Subject: Small indoor quadcopter for our animal range

Hello,

We sell toys under our own brand and have them made under contract. For next season we want a palm-sized, remote-controlled toy quadcopter that looks like a frog. It is for children from eight years up, flying in living rooms. We plan on 100,000 a year. It sells at a pocket-money price, so cost matters a great deal.

It must fit a space of 100 x 100 x 25 mm in the gift box and weigh no more than 15 g. The rating on the pack is 3.7 V and 4.4 W in hover, with 0.08 hours (just under five minutes) of hovering per charge. For short bursts it should lift one and a half times its own weight. Pilots must be able to tell nose from tail across a dim room.

Our existing handset steers it by 38 kHz infrared and should reach it at 8 m. The handset also charges it, at 4.5 to 6.4 V, through a keyed two-pin plug of 1.25 mm pitch with a grip 6 mm thick. A charge should take no more than an hour, in rooms up to 35 °C.

It will hit walls and furniture, and it must survive a 1.5 m drop onto a hard floor. Parents should be able to replace a rotor without tools and see which one goes where. The battery must not be reachable without a tool. It has to pass EN 71, EN 62115 and ASTM F963.

The contract maker is a general toy factory. It has a toolroom, presses, plastics machines, printing and painting lines, electronics assembly and hand assembly, and the usual local suppliers of metal parts, springs, motors, batteries, packaging, textiles and fasteners.

Please send us a design we can take to tooling.

Kind regards,
Product manager, toys

# The design

## What 13.4 grams of flight costs

I aim at 13.4 g, below the 15 g limit, because hover power rises with mass to the power 1.5.

- **Hover:** each rotor lifts 13.4/4 = 3.35 g, or 0.033 N.
- **Burst:** 1.5 times the weight needs about 0.049 N per rotor.
- **Drop:** 0.0134 kg x 9.81 x 1.5 m = 0.20 J. A stop within 2 mm means 1500/2 = 750 g.

A 30 mm rotor has a disc of 707 mm². The ideal power is 0.033 N x 4.4 m/s = 0.145 W. So small a rotor turns perhaps 37 % of its shaft power into lift, so the shaft needs 0.39 W. At 32,500 rpm that is 0.115 mN m. If the motor is one-third efficient at part throttle, four take 4 x 0.39 x 3 = 4.7 W, which is 0.3 W over the rating.

## Four choices that set the layout

| Choice | Taken | Alternative | Why it loses |
|---|---|---|---|
| Rotor | 30 mm, direct drive | 40 mm, which just fits 100 mm | Same lift at 18,300 rpm needs 0.152 mN m, against 0.15 continuous from the motor; it would want gears |
| Cell | 100 mAh, 2.6 g | 150 mAh, about 1.3 g more | Flies longer, but hover rises to 4.7 x (14.7/13.4)^1.5 = 5.4 W |
| Guard | Full ring | Open arc outboard | Saves about 0.4 g in all and 0.2 W, but leaves the blades open on the inboard side (see end) |
| Structure | Moulded frame, small board | Circuit board as airframe | A 56 mm square blank has six times the area of a 28 x 19 mm board, and a cracked arm scraps the electronics |

The motors stand on a 49 mm square. The cell lies crosswise at the centre with the board above it. The switch is under the nose and the charge socket under the tail.

## Rotor, motor and bearings

The motor is a bought coreless brushed type, 6 x 12 mm, with a 0.8 mm shaft. Brushless motors would need four three-phase drives, which this price does not carry.

| Per rotor | Needed | Available |
|---|---|---|
| Hover torque | 0.115 mN m | 0.15 continuous |
| Full-throttle torque | 0.23 mN m | 0.40 peak |
| Full-throttle speed | about 46,000 rpm | 47,000 rpm |

Lift goes with speed squared, so full throttle gives (46/32.5)² = 2.0 times the weight, in bursts only.

The motor's two bronze bushes are its only radial bearings. A 0.075 g rotor 0.05 mm out of balance pulls with 0.09 N at 47,000 rpm. The upper bush sees about 0.13 N, or 0.14 MPa over 0.8 x 1.2 mm.

A blade of about 0.025 g, centred 8 mm out, pulls on its root with 4.8 N at that speed. Over 1.1 mm² that is 4 MPa, which is low for nylon.

Three flats guide the shaft in the hub and close to 0.71 mm over the last 1.1 mm. I estimate 15 N to push the rotor on or pull it off, still to be tested. A shoulder stops the shaft and keeps the hub 0.4 mm off the motor.

## One piece that traps the motor and meets the wall

Each motor drops into a pod from above, so it needs a lid. The lid also carries the guard, and a broken guard does not scrap the frame.

Six crush ribs in the pod and six in the cap stand at 5.84 mm across and grip the 6.0 mm can. Two loops snap under lugs on the pod with a 0.4 mm catch. Springing a 0.7 mm leg by 0.4 mm over about 3 mm strains it by 1.5 x 0.7 x 0.4/3² = 4.7 %. Conditioned nylon takes that once or a few times.

The guard is a full ring, 1 mm thick, at the height of the blades and 2.5 mm outside them. Four upright spokes carry it from the cap and pass 1.6 mm under the blades. Two of them point at the places where a flat wall touches.

The rings reach 43 mm from the centre and the blades 39.5 mm, so a flat wall stays about 3.5 mm from the blades. A hard push can still bend a ring onto them; how hard has to be tested.

## Frame and wiring

The arms are channels open below, with side walls of about 0.9 mm. They carry the motor leads, and tabs 0.65 mm apart pinch each pair so that a tug does not reach the solder. The leads rise through an opening at the root into open notches in the board's edge, and are soldered on top.

Flight hardly loads an arm. A flat drop does: the 6.9 g carried between the pods puts 6.9/4 g x 750 = 13 N on each. Across the root opening, 12 mm from the centre, the two side walls alone (0.9 x 3.1 mm, 2.9 mm³) would see 13 x 22.6/2.9 = 101 MPa, more than nylon's yield. The roof and the arm's flexing reduce this, and the bay reaches the floor after 2 mm. I still do not count the drop as met. The arms need deeper side walls, clear of the charge plug's grip at the tail; the depth must be worked out from root to pod, and adds weight. Drops on an edge, and on its back, where the rotor hubs land 0.2 mm ahead of the canopy, must be worked out too.

## Pieces and how they are made

| Piece | Material | Process | What the process asks |
|---|---|---|---|
| Frame | PA6 | Injection moulded, two halves, no slides | Lugs end at the parting plane; arms open below |
| Canopy | PP | Injection moulded, one slide per side | Eye slit and peg hole share a slide |
| Guard, 4 | PA6 | Injection moulded, stepped parting | Loops open at the top so steel can form the catch |
| Rotors, 2 of each hand | PA6 | Injection moulded, twisted parting | One mould per hand, run in yellow and black; edges 0.26 mm thick |
| Control board | FR4 | Four layers, etched and reflowed | Chips and lead pads on top; back flat over the cell |
| Foam pad | PU foam | Steel-rule die | Plain outline |

At 100,000 aircraft a year, 400,000 guards share one design.

## Power, signal and charging

Full throttle takes 4 x 0.5 = 2 A. The cell gives 2.5 A continuously. Current sensing on each motor guards against a blocked rotor, which draws 1.2 A; a 3.5 A fuse covers short circuits.

The infrared receiver slopes at 38° at the tail, so it looks up and back towards a pilot standing behind. Two frame ribs back it and the canopy's lip closes over it, so a touch does not bend its leads.

The charger gives 150 mA, reads the cell's thermistor and stops above 45 °C. A linear one would lose up to (6.4 - 3.4) x 0.15 = 0.45 W, close to the cell, and in a 35 °C room could bring it to 48 °C. So the board has a switching charger, which costs more. If it is 85 % efficient, it loses 4.2 x 0.15 x (1/0.85 - 1) = 0.11 W. That warms the cell by 13 x 0.11/0.45 = 3 K, to 38 °C.

Blue lights behind the eye slits and yellow front rotors mark the nose.

## Assembly and repair

1. Feed each motor's leads through its pod, press the motor in and lay the leads in the arm.
2. Drop in the cell and stick the pad on it.
3. Lower the soldered-up board and drive three screws.
4. Solder the leads, the cell's plus last.
5. Snap on the guards, then the canopy, and drive the long screw through canopy and board into the rear left post.
6. Press on the rotors, supporting each motor through the hole in the pod's floor. They go last because a guard cannot pass over a rotor.

A small pip under each anticlockwise blade matches one on its arm. To change a motor, pull off the rotor and guard, unscrew the canopy and lift it off, unsolder the leads and push the motor out from below.

The canopy's pegs alone would let it be pulled off by hand, and the cell's leads lie open under it. Prised up at the nose with 10 N, it pivots on its tail and pulls on the long screw with 10 x 35/8.6 = 41 N. On the 2.6 mm² under the screw's head that is 16 MPa, about half of what PP bears. Whether the thin wall bends open far enough to reach the leads has to be tested.

## Check against the brief

| Target | Result | Verdict |
|---|---|---|
| 100 x 100 x 25 mm | 86 square, 19 high | Met |
| 15 g | 13.4 g: motors 5.2, cell 2.6, rest 5.6; deeper arms add more | To be weighed on first samples with these in |
| 3.7 V, 4.4 W | 4.7 W calculated for the motors; lights and electronics add about 0.2 W | Missed by 0.5 W; to be tested |
| 0.08 h | 0.37 Wh/4.9 W = 0.076 h to an empty cell | Missed, to be tested; the low-voltage stop shortens it further |
| 1.5 times weight | 2.0 on a fresh cell | To be tested on a low cell |
| Nose visible | Lit eyes, yellow front rotors | To be tested |
| Looks like a frog | Green canopy with brows, eye slits and haunches | Drawn; for you to judge |
| Infrared at 8 m | Receiver faces up and back | To be tested, above all from the front |
| Handset plug | 6 mm grip clears the bay by 0.1 mm | Fits at nominal size only: 0.1 mm of play at the board's screws uses that up. The socket must move aft by the sum of the tolerances; to be tested |
| One-hour charge, 35 °C | 0.1/0.15 h = 40 min plus taper; cell at about 38 °C, below the stop at 45 °C | To be tested, in a hot room too |
| 1.5 m drop | Arms highly stressed | Not met; the arms must be deepened, then tested |
| Rotor change | No tools; pips and colours | To be tested: the pull force, and pushing on with no support under the motor |
| Battery behind a tool | Under the board and four screws, one of which also holds the canopy over the leads | Needs a screwdriver; prising at the canopy to be tested |
| Toy standards | Rings close every side at blade height; blades open above and below | To be tested, above all a touch from above or below |
| Low cost | Five moulded designs, stock bought parts | Not costed; the maker must price it before tools are ordered |

The full ring is my main trade-off. It costs flight time, but past an open arc a chair leg or finger coming from the inboard side could reach the blades, and children fly it. A touch from above or below still has to be tested against the toy standards.

Hover takes at least 4.7 + 0.2 = 4.9 W and lasts 0.37/4.9 = 0.076 h at most. A bigger cell flies longer but draws still more, so may the pack give the power and time measured on samples? Until you answer, both misses stay open. If it may not, the motors must hover on 4.2 W, which takes better motors or a mass of 13.4 x (4.2/4.7)^(2/3) = 12.4 g.

The model that follows still lacks the deeper arms and the socket's move aft. Please order no tools before they are in it.

design.py (build123d, millimetres) builds the pieces and their assembly, and ends with product, the parts list, where each made piece names the folder of its shop programs. Its other words: bodies: what moves as one, the first standing still; joins: how the copies of a body hold; joints: a tree, each at 0 in the pose drawn; holds_by: the pair that keeps a setting, or hand, or load; stops: copies that meet at the end of a range; cables: drawn only; order: each copy with the way it comes from, and how far; show: about six seconds of the product at work; yearly: how many are made in a year; spec: the ratings, loads, sizes and flows of such a product; drives: what moves each axis; balances: it walks, flies, swims or balances. Part 1 of 2:

FILE: design.py
"""Palm-sized infrared toy quadcopter with a frog canopy. The nose points to -x, the aircraft's left is -y."""

from functools import cache
from math import cos, radians, sin, sqrt, tan

from build123d import *


# ---- Layout
MOTOR_PITCH = 49
ARM_LENGTH = MOTOR_PITCH / sqrt(2)
ARMS = {"front left": 225, "front right": 135, "rear right": 45, "rear left": 315}  # bearing of each arm
TURNS = {"front left": -1, "front right": 1, "rear right": -1, "rear left": 1}  # 1 is anticlockwise from above
BLADE_BEARINGS = {"front left": -49, "front right": 42, "rear right": -40, "rear left": 47}
DRAFT = 0.7
SLOPE = tan(radians(DRAFT))
SHUT_OFF = 4  # draft where steel shuts on steel
THROUGH = 25  # length of a cut that goes right through

# ---- Frame
WALL, ARM_WALL = 0.75, 0.9
FRAME_PARTING = 8.2
POD_D, POD_BOTTOM, POD_TOP = 7.4, 1.5, 9.4
POD_BORE, POD_LEAD_IN = 6.1, 0.4  # clear of the can at the floor, and drafted like its ribs
GRIP_D, GRIP_RIB_D, GRIP_RIBS = 5.84, 0.8, 6  # ribs that press on the 6 mm can by 0.12 to 0.2; damp and a hot motor take 0.1 of that at most
GRIP_LAND, GRIP_DRAFT = 2.8, 0.55  # the ribs are straight at the foot and drafted above
POD_HOLE, LEAD_SLOT = 3.4, 1.6  # push-out hole and lead slot in the pod's floor
FOOT_W, FOOT_T, FOOT_R = 4.6, 0.9, 1.4
TOE_D, TOE_AT, TOE_ANGLE = 1.5, 2.8, 38
LUG_W, LUG_REACH = 1.7, 4.2
POD_PIP_D, POD_PIP_PITCH, POD_NUB_D, POD_NUB_REACH = 1.4, 0.9, 0.7, 4.9
ARM_ROWS = [  # distance from the centre, half width, top, shoulder chamfer, roof of the lead channel
    (7, 3.7, 11, 0.9, 9.6),
    (12.4, 3.7, 11, 0.9, 9.6),
    (15, 3.3, 10.9, 0.9, 10.15),
    (23.2, 2.35, 10.5, 0.8, 9.75),
    (24.2, 2.2, 10.3, 0.75, 9.55),
    (25.8, 2, 9.55, 0.6, 8.8),
    (27, 1.9, 9.25, 0.55, 8.5),
    (32.3, 1.5, 8.7, 0.4, 7.95)]
ARM_BELLY = [(14.5, 7), (19, 6.4), (23, 6.7)]
ARM_SWEEP = [(27.5, 5), (32.4, 1.4)]
ARM_RIB_AT, ARM_RIB_D, ARM_RIB_H = (28.7, 1.55), 0.9, 1
HAND_PIP_D, HAND_PIP_H, ARM_PIP_AT = 0.8, 0.25, (14.5, 1.1)  # a pip marks the arms that take anticlockwise rotors
WINDOWS = [(16, 1.7, 3), (19.4, 1.6, 2.3), (22.6, 1.4, 1.7)]  # distance from the centre, length, width
TAB_Z, TAB_TOP, TAB_L, TAB_GAP = 8.6, 9.4, 0.9, 0.65  # tabs that pinch each twisted pair of motor leads and take the pull off its joints
ROOT_WINDOW, ROOT_SILL = (11.2, 5.4, 2.8), 9.2
BAY_L, BAY_W, BAY_R, BAY_BOTTOM, BAY_TOP, BAY_EDGE = 16.2, 21.6, 1.4, 2, 10.4, 0.9
TRAY_TOP = 9
TRAY = [(-16.9, 0), (-15.3, 4.9), (-12.9, 7.8), (-7, 6), (7, 6), (12.4, 8.2), (15.4, 5.7), (15.4, 0)]  # underside
POST_D, POST_BOTTOM, PILOT_D, PILOT_DEPTH = 2.6, 6.6, 0.95, 3.8
POSTS_AT = [(-9.2, 3.9), (9.2, 4.4)]  # the rear pair stands clear of the charge socket
PEG_D, PEG_Z, PEG_REACH = 1, 11.3, 11.7
EAR_W, EAR_TOP = 3, 12
BOARD_PLAY, OPENING_PLAY = 0.3, 0.35  # round the board, and round switch knob and socket
SADDLE_Y, SADDLE_X, SADDLE_PLAY = 1.8, (14.6, 15.1, 19), 0.15  # two ribs that back the receiver and keep a finger off its underside
KEEL = [(13.7, FRAME_PARTING), (16, 6.4), (SADDLE_X[-1], 6)]  # their lower edge

# ---- Canopy
CANOPY_WALL = 0.7
CANOPY_RIM, CANOPY_WAIST, CANOPY_OVER = TRAY_TOP, 14.2, 19.5  # the side walls are lofted to over the crown
FLANKS = [  # corners of the side walls from nose to haunch: at the rim, at the waist
    ((-17.4, 0), (-17.1, 0)),
    ((-15.7, 5.1), (-15.3, 4.9)),
    ((-13.2, 8.2), (-12.6, 7.6)),
    ((-4.8, 12), (-6.3, 11.1)),
    ((5.4, 12), (5.9, 11.1)),
    ((12.9, 8.5), (10.3, 8.3))]
SKIRT_Y = FLANKS[4][0][1]
TAIL_TIP = (18.6, 15.3)  # at the rim, at the waist
JAW = [(-19, 9.7), (-15.3, 11.3), (-11.4, 13.4), (9, 13.4), (12, 10)]  # side view of the lip and the ledges
HOOD = [  # x, then y and z from the spine over the valley and the brow to the edge
    (-18, [(0, 8), (1.1, 7.5), (2.2, 6.7), (3.3, 5.7), (4.5, 4.5), (5.7, 3.2)]),
    (-16.3, [(0, 11.8), (1.2, 11.4), (2.5, 10.5), (3.7, 9.3), (4.9, 7.9), (6.1, 6.1)]),
    (-15, [(0, 13.3), (1.5, 13.2), (3, 12.8), (4.2, 11.9), (5.4, 10.4), (6.6, 8.3)]),
    (-13, [(0, 14.4), (1.8, 14.3), (3.7, 14.5), (5.3, 14.8), (6.8, 13.3), (8, 10.9)]),
    (-11, [(0, 15.2), (2, 14.9), (4.3, 15.2), (6.6, 16), (8.3, 14.8), (9.6, 12.4)]),
    (-8.5, [(0, 16.1), (2.3, 15.7), (4.9, 15.6), (7.7, 16.3), (9.7, 15.6), (11.3, 13.6)]),
    (-6, [(0, 17), (2.5, 16.4), (5.3, 15.7), (8.3, 15.9), (10.7, 15.5), (12.7, 14.3)]),
    (-3.5, [(0, 17.8), (2.6, 17.1), (5.4, 15.9), (8.2, 14.8), (10.4, 13.5), (12.8, 11.7)]),
    (0, [(0, 18.5), (2.7, 17.8), (5.4, 16.3), (7.9, 14.5), (10, 12.7), (12.8, 10.3)]),
    (4, [(0, 18.8), (2.7, 18.1), (5.4, 16.4), (7.7, 14.5), (9.9, 12.8), (12.8, 10.6)]),
    (7.5, [(0, 18.4), (2.6, 17.7), (5.2, 16.2), (7.4, 14.9), (9.7, 13.8), (12.6, 12.3)]),
    (10.5, [(0, 17.1), (2.5, 16.6), (4.9, 15.7), (7.1, 14.9), (9.4, 14.1), (12.2, 13)]),
    (13, [(0, 15.5), (2.3, 15.3), (4.6, 14.8), (6.8, 14.3), (9, 13.7), (11.8, 12.7)]),
    (16, [(0, 13.6), (2.2, 13.5), (4.4, 13.2), (6.5, 12.8), (8.7, 12.3), (11.4, 11.5)]),
    (21, [(0, 10.6), (2.2, 10.5), (4.4, 10.4), (6.5, 10.2), (8.7, 9.9), (11.4, 9.5)])]
EYE = [(-13.8, 12.7), (-12.9, 14.3), (-9.9, 15.8), (-8, 15.5), (-11, 13.9)]  # side view
EYE_DEPTH = [(-15, 3.9), (-7, 8.9)]  # in plan: the line at which the slit ends inside the brow
ARM_NOTCH = [(4.9, 8.5), (3.8, 10.6), (2.9, 11.6)]  # half width and height
ARM_NOTCH_FROM, NOTCH_L = 10, 7.5
TAIL_NOTCH = [(3.75, 8.5), (3.5, 11.8), (1.5, 11.1)]  # half width and height; its lip closes over the receiver's shoulders
LIP_PLAY = 0.1
CREASE = [(3, 4.8, -0.1), (5, 5, 0.12), (7, 5.3, 0.22), (9, 5.4, 0.22), (10.5, 5.4, 0.14), (12, 5.3, -0.1)]  # x, y and height of the ridge over each haunch
CREASE_W, CREASE_FOOT = 4, 0.6
PEG_HOLE, PEG_RIB_W, PEG_RIB_TOP, PEG_RIB, PEG_RIB_R = 1.3, 2, 10.5, 0.3, 0.7
LEDGE_PIP_D, LEDGE_PIP_AT = 1.1, (4.7, 9.9)
CUP_D, CUP_FOOT_D, CUP_BORE = 3.9, 2.6, 2.6  # the cup that takes the head of the canopy's screw and stands on the board

# ---- Guard with motor cap, about the motor's axis, x outboard
CAP_D, CAP_RIM, CAP_TOP, CAP_HOLE, CAP_EDGE = 7.3, 10.9, 14.8, 4.2, 0.5
CAP_BORE, CAP_ROOF = 6.14, 0.6
CAP_RIBS, CAP_RIB_D = 6, 0.5  # crush ribs as in the pod, which keep the cap from rocking on the can
GUARD_Z = 11.4
LOOP_W, LOOP_SLOT, LOOP_IN, LOOP_OUT, LOOP_BOTTOM, LOOP_TOP = 3.9, 2.1, 3.8, 4.5, 7.2, 12.1
LOOP_FLARE = 0.25
LATCH_PLAY = 0.25  # takes up the scatter of pod, motor and cap
LOOP_BAR = FRAME_PARTING - LATCH_PLAY  # the bar hooks under the pod's lug
RING_R, RING_Z, RING_D = 18, 17.1, 1  # round the blades, at their height
SPOKE_W = 0.6
SPOKE = [(3.3, 12.2), (16.2, 13.9), (18.3, RING_Z), (17.7, RING_Z), (15.8, 15.2), (3.3, 14.2)]  # side view: under the blades, then up to the ring
CAP_PIP_D, CAP_PIP_AT = 1.4, 4.1
ROOF_PIP_D, ROOF_PIP_AT = 0.7, 2.7

# ---- Rotor, z = 0 under the hub
ROTOR_Z = 14.6
HUB_D, HUB_H, BULB_D, BULB_FROM, BULB_TO = 2.4, 4.4, 2.8, 1.8, 3.3
HUB_BORE, HUB_LEAD_IN = 0.86, 0.3  # three flats in it guide the 0.8 shaft
HUB_GRIP, HUB_GRIP_L = 0.71, 1.1  # at their end they close in and are crushed: about 15 N on or off
BLADE_PIP_AT = 3.4  # the pip under each blade of an anticlockwise rotor matches the one on its arm
HUB_MOUTH, HUB_TOP_D = 0.8, 1.3
HUB_VENT = 0.5  # the shaft stops on the shoulder round it, which keeps the hub off the motor
BLADE_Z, BLADE_LAND = 2.5, 0.26  # blunt edges and nylon's least wall
BLADE = [  # radius, chord, blade angle, thickness
    (0.8, 1.7, 22, 0.7), (2.6, 2.4, 24, 0.7), (5, 3.4, 22, 0.65), (7.8, 4.2, 18, 0.62), (10.3, 4.3, 15, 0.6),
    (12.4, 3.7, 13, 0.55), (13.8, 2.7, 12, 0.48), (14.6, 1.6, 12, 0.4), (15, 0.6, 12, 0.32)]

# ---- Coreless motor 0612, z = 0 under the can
MOTOR_D, MOTOR_L, CAN_WALL = 6, 12, 0.25
MOTOR_Z = CAP_TOP - CAP_ROOF - MOTOR_L
SHAFT_D, SHAFT_OUT = 0.8, 4.1
HUB_DEPTH = MOTOR_Z + MOTOR_L + SHAFT_OUT - ROTOR_Z
TUBE_D, TUBE_END, BUSH_D, BUSH_L = 1.9, 3.3, 1.5, 1.2
MAGNET_D, MAGNET_L = 4.3, 7.8
COIL_D, COIL_WALL, COIL_FROM, COIL_TO = 5.25, 0.33, 2.4, 11.2
COMMUTATOR_D, BRUSH_CAP_H, BRUSH_CAP_FLOOR = 1.3, 2.1, 0.7
BRUSH_D, BRUSH_L, BRUSH_TRAIL, BRUSH_Z = 0.2, 3, 0.9, 1.6

# ---- Electrics
CELL_W, CELL_L, CELL_H = 14, 19, 6.5  # pouch cell 651419
CELL_TABS, STRIP_SIZE = 0.4, (11, 3.6, 1)  # its tabs are taped up its end, and the strip with protection circuit and thermistor lies folded on top
CELL_Y, CELL_Z = -CELL_TABS / 2, BAY_BOTTOM + WALL
FOAM_W, FOAM_L, FOAM_T, FOAM_R = 12, 15, 2.5, 1  # soft PU foam between the pouch and the board's bare back, squeezed 30 % (4 N), and 56 % by a swollen cell
FOAM_Y = (CELL_TABS - STRIP_SIZE[1]) / 2 + CELL_Y
BOARD_Z, BOARD_T = 11, 0.8
BOARD = [(-13.7, 4.6), (-11.6, 6.7), (-6.6, 9.5), (6, 9.5), (11.4, 6.6), (14.4, 3.6)]
SCREW_D, SCREW_L, SCREW_HEAD, SCREW_HEAD_H, SCREW_HOLE = 1.2, 4, 2.3, 1, 1.4
CANOPY_SCREW_L = 6
MOTOR_LEAD_D, CELL_LEAD_D, SENSE_LEAD_D = 0.4, 0.7, 0.4
SLACK_R = 3 * MOTOR_LEAD_D  # the loop of slack in each motor lead
MOTOR_NOTCH, CELL_NOTCH, NOTCH_R = (10.8, 1.6), (8.4, 2.4), 0.5  # open notches in the board's edge for the leads: distance from the centre, width
MOTOR_PAD_AT, MOTOR_PAD = (9.3, 0.8), (1.6, 0.9)  # solder pads on top of the board, along and across each arm
CELL_PAD_X, CELL_PAD_PITCH, CELL_PAD, SENSE_PAD = -5, 1.75, (1.9, 1.4), (1.9, 0.8)
PIN_D, PIN_HOLE, PIN_PROUD = 0.4, 0.6, 0.4
LED_AT, LED_TURN, LED_SIZE = (-10.3, 6.1), 30, (1.6, 0.8, 0.7)
SWITCH_X, SWITCH_SIZE, SWITCH_PITCH, SWITCH_TRAVEL = -12.2, (2.6, 6.6, 1.6), 2, 1.5
KNOB_W, KNOB_H = 1.2, 3.5
SLIDER_SIZE, SLIDER_Z, SLIDER_PLAY = (1.8, 2.8, 0.6), 0.6, 0.05
SOCKET_X, SOCKET_SIZE, SOCKET_PITCH = 11.2, (3.2, 4.25, 4.2), 1.25  # PicoBlade header 53047-0210; a plug with a grip up to 6 thick passes the bay
SOCKET_OFFSET, SOCKET_PIN_D, SOCKET_HOLE = -0.45, 0.32, 0.5  # its pins stand off the body's middle
RECEIVER_PINS_X, RECEIVER_PITCH = 13.5, 2.54
RECEIVER_LEAD, RECEIVER_HOLE = (0.4, 0.5), 0.9  # the flat leads of a three-lead receiver at 2.54 pitch, thick and wide, and their plated hole

# ---- Infrared receiver at the tail
RECEIVER_SIZE, RECEIVER_AT, RECEIVER_TILT, LENS_D = (6.4, 6.4, 1.9), (18.2, 0, 8.75), 38, 3.6

POSTS = [(x, side * y) for x, y in POSTS_AT for side in (-1, 1)]
CANOPY_POST = POSTS[2]  # the screw in the rear left post holds the canopy as well as the board
CANOPY_SEAT = BOARD_Z + BOARD_T + CANOPY_SCREW_L - SCREW_L  # under that screw's head
PODS = {name: Rot(0, 0, bearing) * Pos(ARM_LENGTH, 0, 0) for name, bearing in ARMS.items()}
ON_FLOOR = (Align.CENTER, Align.CENTER, Align.MIN)
HANGING = (Align.CENTER, Align.CENTER, Align.MAX)


def both_sides(half):
    """A closed outline from its half on the +y side."""
    return [*half, *[(x, -y) for x, y in reversed(half) if y]]


def along_arm(name, along, across, z):
    """A point given along and across one arm."""
    return list((Rot(0, 0, ARMS[name]) * Pos(along, across, z)).position)


def lead_sides(name):
    """On which side of an arm's middle its plus and its minus lead lie; minus is nearer the flank."""
    return (-1, 1) if ARMS[name] % 180 < 90 else (1, -1)


def motor_pads(name):
    """The board's pads for the plus and the minus lead of one motor."""
    return [tuple(along_arm(name, MOTOR_PAD_AT[0], side * MOTOR_PAD_AT[1], 0)[:2]) for side in lead_sides(name)]


def pin_row(x, pitch, count):
    return [(x, (k - (count - 1) / 2) * pitch) for k in range(count)]


SWITCH_PINS = pin_row(SWITCH_X, SWITCH_PITCH, 3)
SOCKET_PINS = pin_row(SOCKET_X + SOCKET_OFFSET, SOCKET_PITCH, 2)
RECEIVER_PINS = pin_row(RECEIVER_PINS_X, RECEIVER_PITCH, 3)
CELL_PADS = pin_row(CELL_PAD_X, -CELL_PAD_PITCH, 3)  # plus, thermistor, minus


def receiver_slope(x, above):
    """The height at x of the slope that lies so far above the receiver's middle."""
    tilt = radians(RECEIVER_TILT)
    return RECEIVER_AT[2] + (RECEIVER_AT[0] - x) * tan(tilt) + above / cos(tilt)


# ---------------------------------------------------------------- Frame
@cache
def arm_channel(into_wall=0.0):
    """The room inside an arm, open below; into_wall grows it into the walls and roof."""
    with BuildPart() as channel:
        for along, half, _, chamfer_size, roof in ARM_ROWS:
            half, roof, corner = half - ARM_WALL + into_wall, roof + into_wall, chamfer_size * 0.6
            with BuildSketch(Plane.YZ.offset(along)):
                side = [(half + SLOPE * FRAME_PARTING, 0), (half - SLOPE * (roof - corner - FRAME_PARTING), roof - corner), (half - corner, roof)]
                Polygon(*side, *[(-y, z) for y, z in reversed(side)], align=None)
        loft(ruled=True)
    return channel.part


@cache
def arm_body():
    """One arm along +x, still solid."""
    with BuildPart() as arm:
        for along, half, top, chamfer_size, _ in ARM_ROWS:
            with BuildSketch(Plane.YZ.offset(along)):
                shoulder = top - chamfer_size
                side = [(half - SLOPE * (FRAME_PARTING - 1), 1), (half, FRAME_PARTING), (half - SLOPE * (shoulder - FRAME_PARTING), shoulder), (half - chamfer_size, top)]
                Polygon(*side, *[(-y, z) for y, z in reversed(side)], align=None)
        loft(ruled=True)
        with BuildSketch(Plane.XZ):  # belly and sweep of the lower edge
            with BuildLine():
                ThreePointArc(*ARM_BELLY)
                ThreePointArc(ARM_BELLY[-1], *ARM_SWEEP)
                Polyline(ARM_SWEEP[-1], (ARM_SWEEP[-1][0], 0), (0, 0), (0, ARM_BELLY[0][1]), ARM_BELLY[0])
            make_face()
        extrude(amount=THROUGH, both=True, mode=Mode.SUBTRACT)
        with Locations(*[(ARM_RIB_AT[0], side * ARM_RIB_AT[1], FRAME_PARTING) for side in (-1, 1)]):  # small rib on each shoulder
            Cone(ARM_RIB_D / 2, ARM_RIB_D / 3, ARM_RIB_H, align=ON_FLOOR)
    return arm.part


@cache
def lead_way():
    """The channel less the pairs of tabs that stand in it."""
    with BuildPart() as way:
        add(arm_channel())
        with BuildSketch(Plane.XY.offset(TAB_Z)):
            with Locations(*[(along, side * (TAB_GAP + THROUGH) / 2) for along, _, _ in WINDOWS for side in (-1, 1)]):
                Rectangle(TAB_L, THROUGH)
        extrude(amount=3, taper=-1, mode=Mode.SUBTRACT)
    return way.part


@cache
def pod_body():
    """A motor pod about its own axis, x outboard, without its bore."""
    radius = POD_D / 2
    with BuildPart() as pod:
        with BuildSketch(Plane.XZ):
            foot_out = radius - SLOPE * FRAME_PARTING
            Polygon((0, POD_BOTTOM), (foot_out - FOOT_T, POD_BOTTOM), (foot_out - FOOT_T + 0.2, 0), (foot_out - 0.3, 0), (foot_out, 0.5), (radius, FRAME_PARTING),
                    (radius - SLOPE * (POD_TOP - FRAME_PARTING), POD_TOP), (0, POD_TOP), align=None)
        revolve(axis=Axis.Z)
        with BuildPart(mode=Mode.SUBTRACT):  # of the ring below the floor only the outboard foot stays
            with Locations((0, 0, POD_BOTTOM)):
                Box(THROUGH, THROUGH, 2 * POD_BOTTOM, align=HANGING)
            with BuildSketch(Plane.YZ) as foot:
                Polygon((-FOOT_W / 2 + 0.1, 0), (FOOT_W / 2 - 0.1, 0), (FOOT_W / 2 + 0.1, 2 * POD_BOTTOM), (-FOOT_W / 2 - 0.1, 2 * POD_BOTTOM), align=None)
                fillet(foot.vertices().group_by(Axis.Y)[0], FOOT_R)
            extrude(amount=THROUGH, mode=Mode.SUBTRACT)
        with PolarLocations(TOE_AT, 2, 180 - TOE_ANGLE, 2 * TOE_ANGLE, endpoint=True):
            add(toe())
        with BuildSketch(Plane.YZ):  # latch lugs: a ramp above, a flat catch below
            lug = [(LUG_REACH, FRAME_PARTING), (LUG_REACH - 0.02, FRAME_PARTING + 0.3), (radius - 0.15, POD_TOP - 0.05)]
            Polygon(*lug, *[(-y, z) for y, z in reversed(lug)], align=None)
        extrude(amount=LUG_W / 2, both=True)
        with Locations((radius + 0.15, 0, FRAME_PARTING)), GridLocations(0, POD_PIP_PITCH, 1, 2):  # outboard pip: two lobes and a nub
            add(lobe(POD_PIP_D, POD_TOP - FRAME_PARTING - 0.1))
        with Locations((POD_NUB_REACH - POD_NUB_D / 2, 0, FRAME_PARTING)):
            add(lobe(POD_NUB_D, POD_NUB_D))
    return pod.part


def lobe(diameter, height):
    """A drafted stud with a round top."""
    with BuildPart() as part:
        Cone(diameter / 2, diameter / 2 - 0.05, height, align=ON_FLOOR)
        fillet(part.edges().filter_by(GeomType.CIRCLE).sort_by(Axis.Z)[-1], diameter / 4)
    return part.part


@cache
def toe():
    """One of the two small inboard feet of a pod."""
    with BuildPart() as part:
        Cone(TOE_D / 2 - 0.1, TOE_D / 2, POD_BOTTOM + 0.2, align=ON_FLOOR)
        fillet(part.edges().sort_by(Axis.Z)[0], 0.5)
    return part.part


@cache
def pod_bore():
    """The motor's seat: a drafted bore with a chamfered mouth, less the ribs that grip the can."""
    lead_in_z = POD_TOP - POD_LEAD_IN
    with BuildPart() as bore:
        with BuildSketch(Plane.XZ):
            mouth = POD_BORE / 2 + tan(radians(GRIP_DRAFT)) * (lead_in_z - MOTOR_Z)
            Polygon((0, MOTOR_Z), (POD_BORE / 2, MOTOR_Z), (mouth, lead_in_z), (mouth + POD_LEAD_IN / 2, POD_TOP + 0.2), (0, POD_TOP + 0.2), align=None)
        revolve(axis=Axis.Z)
        with BuildPart(mode=Mode.SUBTRACT) as ribs:
            height = lead_in_z - MOTOR_Z - POD_LEAD_IN - GRIP_LAND
            with Locations((0, 0, MOTOR_Z + GRIP_LAND)), PolarLocations((GRIP_D + GRIP_RIB_D) / 2, GRIP_RIBS, 180 / GRIP_RIBS):
                Cylinder(GRIP_RIB_D / 2, GRIP_LAND, align=HANGING)
                Cone(GRIP_RIB_D / 2, GRIP_RIB_D / 2 - height * tan(radians(GRIP_DRAFT)), height, align=ON_FLOOR)
            chamfer(ribs.edges().group_by(Axis.Z)[-1], GRIP_RIB_D / 4)
    return bore.part


@cache
def frame_pockets():
    """All that is open to the top: cell pocket, board recess, windows, motor seats and pilot holes."""
    with BuildPart() as cell_pocket:
        with BuildSketch(Plane.XY.offset(CELL_Z)):
            RectangleRounded(BAY_L - 2 * WALL - 0.1, BAY_W - 2 * WALL - 0.1, BAY_R - WALL)
        extrude(amount=EAR_TOP, taper=-DRAFT)
        fillet(cell_pocket.edges().group_by(Axis.Z)[0], WALL * 0.4)
    with BuildPart() as recess:
        with BuildSketch(Plane.XY.offset(BAY_TOP)):
            Polygon(*reversed(both_sides(BOARD)), align=None)
            offset(amount=BOARD_PLAY, kind=Kind.INTERSECTION)
        extrude(amount=1, taper=-SHUT_OFF)
        with Locations(*POSTS):
            Cylinder(POST_D / 2 - 0.1, BOARD_Z, align=ON_FLOOR, mode=Mode.SUBTRACT)
    with BuildPart() as windows:
        for (along, length, width), sill in [*[(window, TAB_TOP) for window in WINDOWS], (ROOT_WINDOW, ROOT_SILL)]:
            with BuildSketch(Plane.XY.offset(sill)):
                with Locations((along, 0)):
                    Trapezoid(width, length - 0.2, 85, rotation=-90)
            extrude(amount=2.5, taper=-SHUT_OFF)
    with BuildPart() as pilot:
        with Locations((0, 0, BOARD_Z + 0.1)):
            Cylinder(PILOT_D / 2, PILOT_DEPTH + 0.1, align=HANGING)
            Cone(PILOT_D / 2, PILOT_D / 2 + 0.3, 0.4, align=HANGING)
    return [cell_pocket.part, recess.part, *[Rot(0, 0, bearing) * window for bearing in ARMS.values() for window in windows.solids()],
            *[pod * pod_bore() for pod in PODS.values()], *[Pos(x, y) * pilot.part for x, y in POSTS]]


def saddle_top(x):
    """The height of the slope that lies just under the receiver's back."""
    return receiver_slope(x, -RECEIVER_SIZE[2] / 2 - SADDLE_PLAY)


@cache
def make_frame():
    with BuildPart() as frame:
        with BuildSketch(Plane.XY.offset(TRAY_TOP)):  # nose and tail tray, on which the canopy sits
            Polygon(*reversed(both_sides(TRAY)), align=None)
        extrude(amount=TRAY_TOP - FRAME_PARTING, dir=(0, 0, -1))
        with PolarLocations(0, 4, 45):
            add(arm_body())
            add(lead_way(), mode=Mode.SUBTRACT)
        with Locations(*PODS.values()):
            add(pod_body())
        with BuildPart() as bay:  # battery bay
            with BuildSketch(Plane.XY.offset(FRAME_PARTING)) as plan:
                RectangleRounded(BAY_L, BAY_W, BAY_R)
            extrude(amount=BAY_BOTTOM - FRAME_PARTING, taper=DRAFT)
            fillet(bay.edges().group_by(Axis.Z)[0], BAY_EDGE)
            extrude(plan.sketch, amount=BAY_TOP - FRAME_PARTING)
        with BuildSketch(Plane.YZ):  # ears that carry the canopy pegs
            flank = BAY_W / 2
            Polygon((-flank, BAY_TOP), (flank, BAY_TOP), (flank, PEG_Z), (flank - 0.15, EAR_TOP), (0.15 - flank, EAR_TOP), (-flank, PEG_Z), align=None)
        extrude(amount=EAR_W / 2, both=True)
        with BuildPart() as pegs:
            with Locations((0, 0, PEG_Z)):
                Cylinder(PEG_D / 2, 2 * PEG_REACH, rotation=(90, 0, 0))
            fillet(pegs.edges().filter_by(GeomType.CIRCLE), 0.35)
        with Locations(*[(x, y, FRAME_PARTING) for x, y in POSTS]):  # screw posts
            Cylinder(POST_D / 2, BOARD_Z - FRAME_PARTING, align=ON_FLOOR)
            Cone(POST_D / 2 - 0.1, POST_D / 2, FRAME_PARTING - POST_BOTTOM, align=HANGING)
        with BuildSketch(*[Plane.XZ.offset(side * SADDLE_Y) for side in (-1, 1)]):  # saddle under the receiver
            start, crest, end = SADDLE_X
            Polygon(*KEEL, (end, saddle_top(end)), (crest, saddle_top(crest)), (start, saddle_top(crest)), (start, FRAME_PARTING), align=None)
        extrude(amount=WALL / 2, both=True)
        with Locations(*[tuple(along_arm(name, *ARM_PIP_AT, ARM_ROWS[2][2] - HAND_PIP_H)) for name in ARMS if TURNS[name] > 0]):
            add(lobe(HAND_PIP_D, 2 * HAND_PIP_H))
        for pocket in frame_pockets():
            add(pocket, mode=Mode.SUBTRACT)
        with BuildSketch(Plane.XY.offset(MOTOR_Z)):  # push-out hole and lead slot in each pod's floor
            with Locations(*PODS.values()):
                Circle(POD_HOLE / 2)
                Rectangle(POD_D / 2 + 0.1, LEAD_SLOT, align=(Align.MAX, Align.CENTER))
        extrude(amount=-MOTOR_Z, mode=Mode.SUBTRACT)
        with BuildSketch(Plane.XY.offset(FRAME_PARTING)):  # openings for the switch knob and the charge socket
            with Locations((SWITCH_X, 0)):
                RectangleRounded(KNOB_W + 2 * OPENING_PLAY, KNOB_W + SWITCH_TRAVEL + 2 * OPENING_PLAY, OPENING_PLAY)
            with Locations((SOCKET_X, 0)):
                RectangleRounded(SOCKET_SIZE[0] + 2 * OPENING_PLAY, SOCKET_SIZE[1] + 2 * OPENING_PLAY, OPENING_PLAY)
        extrude(amount=TRAY_TOP - FRAME_PARTING, mode=Mode.SUBTRACT)
    return frame.part


# ---------------------------------------------------------------- Canopy
def inset_line(points, distance):
    """An open line of points, moved to its right."""
    ways = [(Vector(b) - Vector(a)).normalized() for a, b in zip(points, points[1:])]
    rights = [Vector(way.Y, -way.X) for way in (ways[0], *ways, ways[-1])]
    return [tuple(Vector(p) + (a + b) * (distance / (1 + a.dot(b))))[:2] for p, a, b in zip(points, rights, rights[1:])]


def flank_outline(z, inset):
    """The plan of the canopy's side walls at one height."""
    share = (z - CANOPY_RIM) / (CANOPY_WAIST - CANOPY_RIM)
    half = [(a[0] + (b[0] - a[0]) * share, a[1] + (b[1] - a[1]) * share) for a, b in FLANKS]
    corners = inset_line([*[(x, -y) for x, y in reversed(half[1:])], *half], inset * 1.02)
    tip = TAIL_TIP[0] + (TAIL_TIP[1] - TAIL_TIP[0]) * share - inset * 1.2
    ends = [(x - inset * 0.8, y) for x, y in (corners[0], corners[-1])]
    with BuildSketch(Plane.XY.offset(z)) as plan:
        with BuildLine():
            Polyline(ends[0], *corners[1:-1], ends[1])
            ThreePointArc(ends[1], (tip, 0), ends[0])
        make_face()
    return plan.sketch


@cache
def hood_skin(inset=0.0):
    """The frog's back and brows as one surface, or the surface that lies inset under it."""
    steps = [k / 36 for k in range(37)]
    if inset:
        skin = hood_skin()
        down = -inset if skin.normal_at(0.5, 0.5).Z > 0 else inset
        net = [[skin.position_at(u, v) + skin.normal_at(u, v) * down for v in steps[1:-1]] for u in steps[1:-1]]
    else:
        rows = [[(x, y, z) for y, z in [*[(-y, z) for y, z in reversed(half[1:])], *half]] for x, half in HOOD]
        stringers = [Edge.make_spline(list(line), parameters=[x for x, _ in HOOD]) for line in zip(*rows)]
        ribs = [Edge.make_spline([line.position_at(u) for line in stringers], parameters=list(range(len(stringers)))) for u in steps]
        net = [[rib.position_at(v) for v in steps] for rib in ribs]
    return Face.make_surface_from_array_of_points(net, tol=0.02, min_deg=3, max_deg=3)


@cache
def canopy_body(inset=0.0):
    """The canopy as a solid, or the room inside it. It runs on below the rim."""
    base = CANOPY_RIM - 1 - inset
    with BuildPart() as top:
        with BuildSketch(Plane.XZ):
            lip = inset_line(JAW, inset)
            Polygon((lip[0][0], 1), (lip[-1][0], 1), *reversed(lip), align=None)
        extrude(amount=THROUGH, both=True)
        extrude(hood_skin(inset), amount=THROUGH, dir=(0, 0, -1))
    with BuildPart() as body:
        loft([flank_outline(base, inset), flank_outline(CANOPY_OVER, inset)], ruled=True)
        add(top.part, mode=Mode.INTERSECT)
    return body.part


@cache
def canopy_notches():
    """Openings in the rim for the four arms and the infrared receiver."""
    with BuildPart() as notch:
        with BuildSketch(Plane.YZ.offset(ARM_NOTCH_FROM)):
            Polygon(*ARM_NOTCH, *[(-y, z) for y, z in reversed(ARM_NOTCH)], align=None)
        extrude(amount=NOTCH_L)
    with BuildPart() as tail:
        with BuildSketch(Plane.YZ.offset(RECEIVER_PINS_X)):
            Polygon(*TAIL_NOTCH, *[(-y, z) for y, z in reversed(TAIL_NOTCH)], align=None)
        extrude(amount=NOTCH_L)
        with BuildSketch(Plane.XZ):  # the lip's underside follows the receiver's face
            crest, end = BOARD[-1][0] + 0.8, RECEIVER_AT[0]
            face = [(x, receiver_slope(x, RECEIVER_SIZE[2] / 2 + LIP_PLAY)) for x in (end, crest)]
            Polygon((RECEIVER_PINS_X, face[0][1]), *face, (RECEIVER_PINS_X, face[1][1]), align=None)
        extrude(amount=RECEIVER_SIZE[1] / 2 + 2 * LIP_PLAY, both=True)
    return [*[Rot(0, 0, bearing) * notch.part for bearing in ARMS.values()], tail.part]


@cache
def canopy_piercings(side):
    """The eye slit and the peg hole of one side, running outward."""
    with BuildPart() as eye:
        with BuildSketch(Plane.XZ) as slit:
            Polygon(*reversed(EYE), align=None)
            fillet(slit.vertices(), 0.15)
        extrude(amount=THROUGH, dir=(0, side, 0))
        (x0, y0), (x1, y1) = EYE_DEPTH
        split(bisect_by=Plane(origin=(x0, side * y0, 0), z_dir=(y0 - y1, side * (x1 - x0), 0)), keep=Keep.TOP)
    with BuildPart() as hole:
        with BuildSketch(Plane.XZ.offset(-side * (BAY_W / 2 - WALL))):
            with Locations((0, PEG_Z)):
                Circle(PEG_HOLE / 2)
        extrude(amount=THROUGH, dir=(0, side, 0))
    return [eye.part, hole.part]


def peg_rib(width, inset):
    """The raised way that leads each peg up to its hole: its outside, or inset its inside."""
    skirt = SKIRT_Y + PEG_RIB - inset
    with BuildPart() as rib:
        with BuildSketch(Plane.YZ):
            side = [(skirt + 0.1, CANOPY_RIM - 0.6 - inset), (skirt - 0.25, PEG_RIB_TOP - inset / 2), (skirt - 0.9, PEG_RIB_TOP + 0.3 - inset / 2)]
            Polygon(*side, *[(-y, z) for y, z in reversed(side)], align=None)
        extrude(amount=width / 2, both=True)
        if not inset:
            with BuildSketch(Plane.XZ):  # round shoulders
                with Locations((0, side[-1][1])):
                    RectangleRounded(width - 0.1, THROUGH, PEG_RIB_R, align=(Align.CENTER, Align.MAX))
            extrude(amount=THROUGH, both=True, mode=Mode.INTERSECT)
    return rib.part


def crease(side):
    """The low ridge between the back and one haunch; it fades into the skin at both ends."""
    with BuildPart() as ridge:
        for x, y, height in CREASE:
            spot, normal = hood_skin().find_intersection_points(Axis((x, side * y, 0), (0, 0, 1)))[0]
            with BuildSketch(Plane(origin=spot, x_dir=Vector(0, normal.Z, -normal.Y) * normal.Z, z_dir=(1, 0, 0))):
                Polygon((-CREASE_W / 2, height - CREASE_FOOT), (CREASE_W / 2, height - CREASE_FOOT), (0, height), align=None)
        loft()
    return ridge.part


@cache
def canopy_outside():
    with BuildPart() as outside:
        add(canopy_body())
        add(peg_rib(PEG_RIB_W, 0))
        add([crease(side) for side in (-1, 1)])
        with Locations(*[(LEDGE_PIP_AT[0], side * LEDGE_PIP_AT[1], JAW[2][1] - 0.2) for side in (-1, 1)]):
            Sphere(LEDGE_PIP_D / 2)
    return outside.part


@cache
def canopy_room():
    with BuildPart() as room:
        add(canopy_body(CANOPY_WALL))
        add(peg_rib(PEG_HOLE, CANOPY_WALL))
        rise = CANOPY_OVER - CANOPY_SEAT
        with Locations((*CANOPY_POST, CANOPY_SEAT)):  # the screw's cup stays solid
            Cone(CUP_FOOT_D / 2, CUP_D / 2, CANOPY_SEAT - BOARD_Z - BOARD_T, align=HANGING, mode=Mode.SUBTRACT)
            Cone(CUP_D / 2, CUP_D / 2 + SLOPE * rise, rise, align=ON_FLOOR, mode=Mode.SUBTRACT)
    return room.part


@cache
def make_canopy():
    with BuildPart() as canopy:
        add(canopy_outside())
        add(canopy_room(), mode=Mode.SUBTRACT)
        split(bisect_by=Plane.XY.offset(CANOPY_RIM), keep=Keep.TOP)
        for opening in (*canopy_notches(), *canopy_piercings(1), *canopy_piercings(-1)):
            add(opening, mode=Mode.SUBTRACT)
        rise = CANOPY_OVER - CANOPY_SEAT
        with Locations((*CANOPY_POST, CANOPY_SEAT)):  # the screw's way in through the back
            Cylinder(SCREW_HOLE / 2, THROUGH, mode=Mode.SUBTRACT)
            Cone(CUP_BORE / 2, CUP_BORE / 2 + SLOPE * rise, rise, align=ON_FLOOR, mode=Mode.SUBTRACT)
    return canopy.part


# ---------------------------------------------------------------- Guard
@cache
def guard_spoke():
    """One of the four spokes that carry the ring, along +x."""
    with BuildPart() as spoke:
        with BuildSketch(Plane.XZ):
            Polygon(*SPOKE, align=None)
        extrude(amount=SPOKE_W / 2, both=True)
    return spoke.part


@cache
def make_guard():
    radius = CAP_D / 2
    with BuildPart() as guard:
        with BuildSketch(Plane.XZ) as cap:
            Polygon((0, CAP_RIM), (radius, CAP_RIM), (radius, GUARD_Z), (radius - SLOPE * (CAP_TOP - GUARD_Z), CAP_TOP), (0, CAP_TOP), align=None)
            fillet(cap.vertices().group_by(Axis.Y)[-1].sort_by(Axis.X)[-1], CAP_EDGE)
        revolve(axis=Axis.Z)
        with BuildPart():  # two latch loops
            with BuildSketch(Plane.YZ) as strap:
                Polygon((2.5, CAP_RIM), (LOOP_IN - 0.04, CAP_RIM), (LOOP_IN, LOOP_BOTTOM + 0.3), (LOOP_IN + 0.2, LOOP_BOTTOM), (LOOP_OUT - 0.05, LOOP_BOTTOM),
                        (LOOP_OUT, GUARD_Z), (LOOP_OUT - 0.4, LOOP_TOP), (2.5, LOOP_TOP), align=None)
                mirror(about=Plane.YZ)
            extrude(amount=LOOP_W, both=True)
            with BuildSketch(Plane.XZ) as loop:
                side = [(LOOP_W / 2 - 0.15, LOOP_BOTTOM), (LOOP_W / 2, GUARD_Z), (LOOP_W / 2 - 0.1, LOOP_TOP), (LOOP_SLOT / 2 + LOOP_FLARE, LOOP_TOP), (LOOP_SLOT / 2, LOOP_BAR)]
                Polygon(*side, *[(-x, z) for x, z in reversed(side)], align=None)
                fillet(loop.vertices().group_by(Axis.Y)[0], 0.5)
            extrude(amount=THROUGH, both=True, mode=Mode.INTERSECT)
        with Locations((0, 0, RING_Z)):  # ring round the blades
            Torus(RING_R, RING_D / 2)
        with PolarLocations(0, 4, 45):  # clear of the loops, and towards a flat wall
            add(guard_spoke())
        with Locations((-CAP_PIP_AT, 0, GUARD_Z)):  # inboard pip
            Sphere(CAP_PIP_D / 2)
        with Locations((ROOF_PIP_AT, 0, CAP_TOP - 0.05)):  # pip on the roof
            Sphere(ROOF_PIP_D / 2)
        with BuildSketch(Plane.XZ):  # seat on the motor, shaft hole
            seat = CAP_TOP - CAP_ROOF
            Polygon((0, CAP_RIM), (CAP_BORE / 2 + 0.2, CAP_RIM), (CAP_BORE / 2 + 0.03, CAP_RIM + 0.3), (CAP_BORE / 2 - 0.01, seat), (CAP_HOLE / 2, seat), (CAP_HOLE / 2 + 0.05, CAP_TOP), (0, CAP_TOP), align=None)
        revolve(axis=Axis.Z, mode=Mode.SUBTRACT)
        with BuildPart() as ribs:
            with Locations((0, 0, seat)), PolarLocations(GRIP_D / 2 + CAP_RIB_D / 2, CAP_RIBS):
                Cylinder(CAP_RIB_D / 2, GRIP_LAND, align=HANGING)
            chamfer(ribs.edges().group_by(Axis.Z)[0], CAP_RIB_D / 3)
    return guard.part


# ---------------------------------------------------------------- Rotors
@cache
def plain_rotor():
    """Anticlockwise from above: the blade along +x leads with its raised +y edge."""
    with BuildPart() as blade:
        for radius, chord, angle, thickness in BLADE:
            y, rise = chord / 2 * cos(radians(angle)), chord / 2 * sin(radians(angle))
            low, high = BLADE_Z - BLADE_LAND / 2, BLADE_Z + BLADE_LAND / 2
            with BuildSketch(Plane.YZ.offset(radius)):
                with BuildLine():
                    Polyline((-y, high - rise), (-y, low - rise), (y, low + rise), (y, high + rise))
                    ThreePointArc((y, high + rise), (0, low + thickness), (-y, high - rise))
                make_face()
        loft()
    with BuildPart() as rotor:
        with BuildSketch(Plane.XZ):
            with BuildLine():
                Polyline((HUB_TOP_D / 2, HUB_H), (0, HUB_H), (0, 0), (HUB_D / 2 - 0.03, 0), (HUB_D / 2, BULB_FROM - 0.4), (BULB_D / 2, BULB_FROM), (BULB_D / 2, BULB_TO))
                TangentArc((BULB_D / 2, BULB_TO), (HUB_TOP_D / 2, HUB_H), tangent=(0, 1))
            make_face()
        revolve(axis=Axis.Z)
        with PolarLocations(0, 2):
            add(blade.part)
        for across, depth in ((SHAFT_D, HUB_DEPTH - HUB_GRIP_L), (HUB_GRIP, HUB_DEPTH)):  # guide and seat for the shaft
            with BuildSketch():
                Circle(HUB_BORE / 2)
                RegularPolygon(across / 2, 3, major_radius=False, mode=Mode.INTERSECT)
            extrude(amount=depth, mode=Mode.SUBTRACT)
        Cone(SHAFT_D / 2 + HUB_LEAD_IN * 0.7, SHAFT_D / 2 - 0.02, HUB_LEAD_IN, align=ON_FLOOR, mode=Mode.SUBTRACT)
        Cylinder(HUB_VENT / 2, HUB_H, align=ON_FLOOR, mode=Mode.SUBTRACT)
        with Locations((0, 0, HUB_H)):
            Cone(HUB_MOUTH / 2 - 0.05, HUB_MOUTH / 2, HUB_LEAD_IN, align=HANGING, mode=Mode.SUBTRACT)
    return rotor.part


@cache
def make_rotor_ccw():
    with BuildPart() as rotor:
        add(plain_rotor())
        with PolarLocations(BLADE_PIP_AT, 2), Locations(Pos(0, 0, BLADE_Z - BLADE_LAND / 2) * Rot(BLADE[1][2], 0, 0)):
            with Locations((0, 0, HAND_PIP_D * 0.6 - HAND_PIP_H)):
                Sphere(HAND_PIP_D * 0.6, arc_size2=0, align=HANGING)
    return rotor.part


@cache
def make_rotor_cw():
    return mirror(plain_rotor(), about=Plane.XZ)


# ---------------------------------------------------------------- Board and pad
def board_outline():
    """The board's edge, with a notch over each arm and one over the cell's tab end."""
    with BuildSketch() as outline:
        Polygon(*reversed(both_sides(BOARD)), align=None)
        for bearing, (reach, width) in (*[(bearing, MOTOR_NOTCH) for bearing in ARMS.values()], (90, CELL_NOTCH)):
            with PolarLocations(reach, 1, bearing):
                RectangleRounded(THROUGH, width, NOTCH_R, align=(Align.MIN, Align.CENTER), mode=Mode.SUBTRACT)
    return outline.sketch


def make_board():
    with BuildPart() as board:
        with BuildSketch():
            add(board_outline())
            for diameter, places in ((SCREW_HOLE, POSTS), (SOCKET_HOLE, SOCKET_PINS), (PIN_HOLE, SWITCH_PINS), (RECEIVER_HOLE, RECEIVER_PINS)):
                with Locations(*places):
                    Circle(diameter / 2, mode=Mode.SUBTRACT)
        extrude(amount=BOARD_T)
    return board.part


def make_foam_pad():
    with BuildPart() as pad:
        with BuildSketch():
            RectangleRounded(FOAM_W, FOAM_L, FOAM_R)
        extrude(amount=FOAM_T)
    return pad.part


# ---------------------------------------------------------------- Bought parts
def make_motor_can():
    """Drawn steel can with the tube that carries magnet and bushes."""
    outside, inside, roof = MOTOR_D / 2, MOTOR_D / 2 - CAN_WALL, MOTOR_L - CAN_WALL
    with BuildPart() as can:
        with BuildSketch(Plane.XZ) as section:
            Polygon((inside, 0), (outside, 0), (outside, MOTOR_L), (BUSH_D / 2, MOTOR_L), (BUSH_D / 2, TUBE_END), (TUBE_D / 2, TUBE_END), (TUBE_D / 2, roof), (inside, roof), align=None)
            fillet(section.vertices().group_by(Axis.Y)[-1].sort_by(Axis.X)[-1], 0.3)
        revolve(axis=Axis.Z)
    return can.part


def ring(outside, inside, height):
    with BuildPart() as part:
        Cylinder(outside / 2, height, align=ON_FLOOR)
        Cylinder(inside / 2, height, align=ON_FLOOR, mode=Mode.SUBTRACT)
    return part.part


def make_motor_magnet():
    return ring(MAGNET_D, TUBE_D, MAGNET_L)


def make_motor_bush():
    return ring(BUSH_D, SHAFT_D + 0.03, BUSH_L)


def make_motor_armature():
    """Shaft, commutator, hub and the self-supporting cup winding."""
    hub_top, coil_in = TUBE_END - 0.1, COIL_D / 2 - COIL_WALL
    with BuildPart() as armature:
        with BuildSketch(Plane.XZ):
            Polygon((0, BRUSH_CAP_FLOOR + 0.03), (SHAFT_D / 2, BRUSH_CAP_FLOOR + 0.03), (SHAFT_D / 2, 1), (COMMUTATOR_D / 2, 1), (COMMUTATOR_D / 2, COIL_FROM), (COIL_D / 2, COIL_FROM),
                    (COIL_D / 2, COIL_TO), (coil_in, COIL_TO), (coil_in, hub_top - 0.2), (COMMUTATOR_D / 2, hub_top - 0.2), (COMMUTATOR_D / 2, hub_top), (SHAFT_D / 2, hub_top),
                    (SHAFT_D / 2, MOTOR_L + SHAFT_OUT - 0.15), (SHAFT_D / 2 - 0.1, MOTOR_L + SHAFT_OUT), (0, MOTOR_L + SHAFT_OUT), align=None)
        revolve(axis=Axis.Z)
    return armature.part


def motor_brush_cap(turn):
    """End cap with the thrust seat and two wire brushes that trail the commutator."""
    radius = MOTOR_D / 2 - CAN_WALL
    with BuildPart() as cap:
        Cylinder(radius, BRUSH_CAP_H, align=ON_FLOOR)
        with Locations((0, 0, BRUSH_CAP_FLOOR)):
            Cylinder(radius - 0.5, BRUSH_CAP_H, align=ON_FLOOR, mode=Mode.SUBTRACT)
        with PolarLocations((COMMUTATOR_D + BRUSH_D) / 2 + 0.01, 2):
            with Locations((0, -turn * BRUSH_TRAIL, BRUSH_Z)):
                Box(BRUSH_D, BRUSH_L, 2 * BRUSH_D)
    return cap.part


def make_motor_brush_cap_cw():
    return motor_brush_cap(-1)


def make_motor_brush_cap_ccw():
    return motor_brush_cap(1)


def make_cell():
    with BuildPart() as cell:
        Box(CELL_W, CELL_L, CELL_H, align=ON_FLOOR)
        fillet(cell.edges().filter_by(Axis.Y), 1.2)
        with Locations((0, CELL_L / 2 + CELL_TABS, CELL_H)):  # protection strip and tabs under their tape
            Box(*STRIP_SIZE, align=(Align.CENTER, Align.MAX, Align.MIN))
            Box(STRIP_SIZE[0], CELL_TABS, CELL_H * 0.8, align=(Align.CENTER, Align.MAX, Align.MAX))
    return cell.part

def make_screw(length=SCREW_L):
    """Pan-head tapping screw with a cross recess."""
    with BuildPart() as screw:
        with BuildSketch(Plane.XZ) as section:
            Polygon((0, -length), (0.1, -length), (SCREW_D / 2, 0.9 - length), (SCREW_D / 2, 0), (SCREW_HEAD / 2, 0), (SCREW_HEAD / 2, SCREW_HEAD_H), (0, SCREW_HEAD_H), align=None)
            fillet(section.vertices().group_by(Axis.Y)[-1].sort_by(Axis.X)[-1], 0.45)
        revolve(axis=Axis.Z)
        with Locations((0, 0, SCREW_HEAD_H)):
            for turn in (0, 90):
                Box(1.3, 0.3, 0.6, rotation=(0, 0, turn), align=HANGING, mode=Mode.SUBTRACT)
    return screw.part


def make_led():
    with BuildPart() as led:
        Box(*LED_SIZE, align=ON_FLOOR)
        chamfer(led.edges().group_by(Axis.Z)[-1].filter_by(Axis.Y), 0.25)
    return led.part


def make_switch_body():
    """z = 0 is the board's underside."""
    with BuildPart() as body:
        Box(*SWITCH_SIZE, align=HANGING)
        width, length, height = SLIDER_SIZE
        with Locations((0, 0, SLIDER_PLAY - SLIDER_Z)):  # the slider's track, and the slot for its knob
            Box(width + 2 * SLIDER_PLAY, length + SWITCH_TRAVEL, height + 2 * SLIDER_PLAY, align=HANGING, mode=Mode.SUBTRACT)
            Box(KNOB_W + 2 * SLIDER_PLAY, KNOB_W + SWITCH_TRAVEL + 4 * SLIDER_PLAY, SWITCH_SIZE[2], align=HANGING, mode=Mode.SUBTRACT)
        with Locations(*pin_row(0, SWITCH_PITCH, 3)):
            Cylinder(PIN_D / 2, BOARD_T + PIN_PROUD, align=ON_FLOOR)
    return body.part


def make_switch_slider():
    with BuildPart() as slider:
        with Locations((0, 0, -SLIDER_Z)):
            Box(*SLIDER_SIZE, align=HANGING)
            Box(KNOB_W, KNOB_W, SWITCH_SIZE[2] + KNOB_H - SLIDER_Z, align=HANGING)
        chamfer(slider.edges().group_by(Axis.Z)[0], 0.2)
    return slider.part


def make_charge_socket():
    """z = 0 is the board's underside; the plug goes in from below and is keyed by the slot in one wall."""
    width, length, height = SOCKET_SIZE
    with BuildPart() as socket:
        Box(width, length, height, align=HANGING)
        with Locations((0, 0, -1.2)):
            Box(width - 0.9, length - 0.9, height, align=HANGING, mode=Mode.SUBTRACT)
            with Locations((width / 2, 0, -0.8)):
                Box(1.2, SOCKET_PITCH, height, align=HANGING, mode=Mode.SUBTRACT)
        with Locations(*[(x, y, BOARD_T + PIN_PROUD) for x, y in pin_row(SOCKET_OFFSET, SOCKET_PITCH, 2)]):
            Cylinder(SOCKET_PIN_D / 2, BOARD_T + PIN_PROUD + height - 0.8, align=HANGING)
    return socket.part


def make_receiver():
    """Three-lead infrared receiver about the middle of its body; the leads are formed over the board's edge and drop into its holes."""
    tilted = Rot(0, RECEIVER_TILT, 0)
    hole_x, board_z = RECEIVER_PINS_X - RECEIVER_AT[0], BOARD_Z - RECEIVER_AT[2]
    crest, knee_x = board_z + BOARD_T + 0.5, BOARD[-1][0] + 0.7 - RECEIVER_AT[0]
    with BuildPart() as receiver:
        with Locations(tilted):
            Box(*RECEIVER_SIZE)
        fillet(receiver.edges(), 0.25)
        with Locations(tilted * Pos(0, 0, RECEIVER_SIZE[2] / 2 - 0.75)):
            Sphere(LENS_D / 2, arc_size1=0, align=ON_FLOOR)
        for _, y in RECEIVER_PINS:
            with BuildLine() as lead:
                FilletPolyline((0, y, 0), (knee_x, y, -knee_x * tan(radians(RECEIVER_TILT))), (knee_x - 0.5, y, crest), (hole_x, y, crest), (hole_x, y, board_z - PIN_PROUD), radius=0.35)
            with BuildSketch(Plane(origin=(hole_x, y, board_z - PIN_PROUD))):
                Rectangle(*RECEIVER_LEAD)
            sweep(path=lead.wire())
    return receiver.part


if __name__ == "__main__":
    motors = [pod * Pos(0, 0, MOTOR_Z) for pod in PODS.values()]
    rotors = {name: Pos(pod.position) * Pos(0, 0, ROTOR_Z) * Rot(0, 0, BLADE_BEARINGS[name]) for name, pod in PODS.items()}
    board_top = BOARD_Z + BOARD_T
    can, magnet, bush, armature = make_motor_can(), make_motor_magnet(), make_motor_bush(), make_motor_armature()
    brush_cap_cw, brush_cap_ccw, screw, led = make_motor_brush_cap_cw(), make_motor_brush_cap_ccw(), make_screw(), make_led()
    assembly = Compound(children=[
        Location() * make_frame(),  # Frame-1
        Location() * make_canopy(),  # Canopy-1
        *[pod * make_guard() for pod in PODS.values()],  # Guard
        rotors["front left"] * make_rotor_cw(),  # Front rotor CW-1
        rotors["front right"] * make_rotor_ccw(),  # Front rotor CCW-1
        rotors["rear right"] * make_rotor_cw(),  # Rear rotor CW-1
        rotors["rear left"] * make_rotor_ccw(),  # Rear rotor CCW-1
        *[motor * can for motor in motors],  # Motor can
        *[motor * Pos(0, 0, TUBE_END + 0.1) * magnet for motor in motors],  # Motor magnet
        *[motor * Pos(0, 0, z) * bush for motor in motors for z in (TUBE_END, MOTOR_L - BUSH_L)],  # Motor bush
        *[motor * armature for motor in motors],  # Motor armature
        *[motor * brush_cap_cw for motor in motors[0::2]],  # Motor brush cap CW
        *[motor * brush_cap_ccw for motor in motors[1::2]],  # Motor brush cap CCW
        Pos(0, CELL_Y, CELL_Z) * make_cell(),  # Cell-1
        Pos(0, FOAM_Y, CELL_Z + CELL_H) * make_foam_pad(),  # Foam pad-1
        Pos(0, 0, BOARD_Z) * make_board(),  # Control board-1
        *[Pos(x, y, board_top) * screw for x, y in POSTS if (x, y) != CANOPY_POST],  # Board screw
        Pos(*CANOPY_POST, CANOPY_SEAT) * make_screw(CANOPY_SCREW_L),  # Canopy screw-1
        *[Pos(LED_AT[0], side * LED_AT[1], board_top) * Rot(0, 0, side * LED_TURN) * led for side in (-1, 1)],  # Eye LED
        Pos(SWITCH_X, 0, BOARD_Z) * make_switch_body(),  # Power switch-1
        Pos(SWITCH_X, SWITCH_TRAVEL / 2, BOARD_Z) * make_switch_slider(),  # Switch slider-1
        Pos(SOCKET_X, 0, BOARD_Z) * make_charge_socket(),  # Charge socket-1
        Pos(RECEIVER_AT) * make_receiver(),  # Infrared receiver-1
    ])

GREEN, YELLOW, BLACK = "#10c038 plastic", "#dcc83c plastic", "black plastic"
MOTOR = "coreless brushed DC motor 0612, 6 x 12, 3.7 V 0.5 A, 0.8 shaft, with leads"
SWITCH = "miniature slide switch SPDT 0.3 A with detent"
ROTORS = {"front left": "Front rotor CW-1", "front right": "Front rotor CCW-1", "rear right": "Rear rotor CW-1", "rear left": "Rear rotor CCW-1"}
BRUSH_CAPS = ["Motor brush cap CW-1", "Motor brush cap CCW-1", "Motor brush cap CW-2", "Motor brush cap CCW-2"]
NUMBERS = {name: k + 1 for k, name in enumerate(ARMS)}
UP = [0, 0, 1]
RPM = 6  # degrees a second at one turn a minute


def motor_copies(n):
    return [f"Motor can-{n}", f"Motor magnet-{n}", f"Motor bush-{2 * n - 1}", f"Motor bush-{2 * n}", f"Motor armature-{n}", BRUSH_CAPS[n - 1]]


def motor_leads(name):
    """From the brush cap through the pod's floor, up the arm between its tabs, through the board's notch and in a slack loop to the pads on top."""
    colours = ("red", "blue") if TURNS[name] < 0 else ("white", "black")
    climb = (28.6, 2.9, 0.9) if name == "front right" else (29.8, 3.4, 1.6)  # the front right pair loops below its arm
    turn, on_pad = MOTOR_PAD_AT[0] - MOTOR_PAD[0] / 2, BOARD_Z + BOARD_T + MOTOR_LEAD_D / 2
    leads = []
    for side, colour in zip(lead_sides(name), colours):
        across, pad_y = side * (MOTOR_LEAD_D / 2 + 0.02), side * MOTOR_PAD_AT[1]
        way = [(ARM_LENGTH - 0.5, across, MOTOR_Z, (0, 0, -1)), (ARM_LENGTH - 2, across, 0.9, (-1, 0, 0)), (climb[0], across, climb[1], (-1, 0, climb[2])),
               (25.9, across, 7.4, (-1, 0, 0.9)), (WINDOWS[-1][0], across, TAB_TOP - 0.3, (-1, 0, 0)), (WINDOWS[0][0], across, TAB_TOP - 0.2, (-1, 0, 0)),
               (ROOT_WINDOW[0] + 2.2, across, TAB_TOP - 0.1, (-1, 0, 0.15)), (MOTOR_NOTCH[0] + 0.5, across, BOARD_Z + BOARD_T / 2, (-0.25, 0, 1)),
               (turn + 1.4, across, on_pad + 1.8, (-1, 0, 0.75)), (turn, across, on_pad + 2 * SLACK_R, (-1, 0, 0)),
               (turn - SLACK_R, (across + pad_y) / 2, on_pad + SLACK_R, (0, side * 0.3, -1)), (turn, pad_y, on_pad, (1, 0, 0)), (MOTOR_PAD_AT[0], pad_y, on_pad, (1, 0, 0))]
        leads.append({"d": MOTOR_LEAD_D, "finish": f"{colour} plastic", "through": [["airframe", along_arm(name, *p[:3]), along_arm(name, *p[3])] for p in way]})
    return leads


def cell_lead(pad, diameter, colour):
    """From the cell's strip up through the board's notch, and in a wide arch under the canopy to its pad on top."""
    x, y = pad
    lane, on_pad = -y / CELL_PAD_PITCH * (CELL_LEAD_D + SENSE_LEAD_D + 0.1) / 2, BOARD_Z + BOARD_T + diameter / 2
    way = [([lane, CELL_NOTCH[0] + 0.9, CELL_Z + CELL_H + STRIP_SIZE[2]], [0, -0.1, 1]), ([lane, CELL_NOTCH[0] + 0.35, on_pad], [0, -0.7, 1]),
           ([lane + 0.25, 5.6, on_pad + 2], [0, -1, 0.4]), ([lane - 0.6, y * 0.8 + 1.7, on_pad + 2.3], [-0.7, -1, -0.15]),
           ([x + 2, y + 0.1, on_pad + 1.3], [-1, -0.2, -0.65]), ([x, y, on_pad], [-1, 0, -0.35])]
    return {"d": diameter, "finish": f"{colour} plastic", "through": [["airframe", *p] for p in way]}


def spin(front_left, front_right, rear_right, rear_left):
    return {f"{name} rotor": TURNS[name] * 360 * turns for name, turns in zip(ARMS, (front_left, front_right, rear_right, rear_left))}


product = {
    "name": "Mini RC toy quadcopter drone",
    "yearly": 100000,
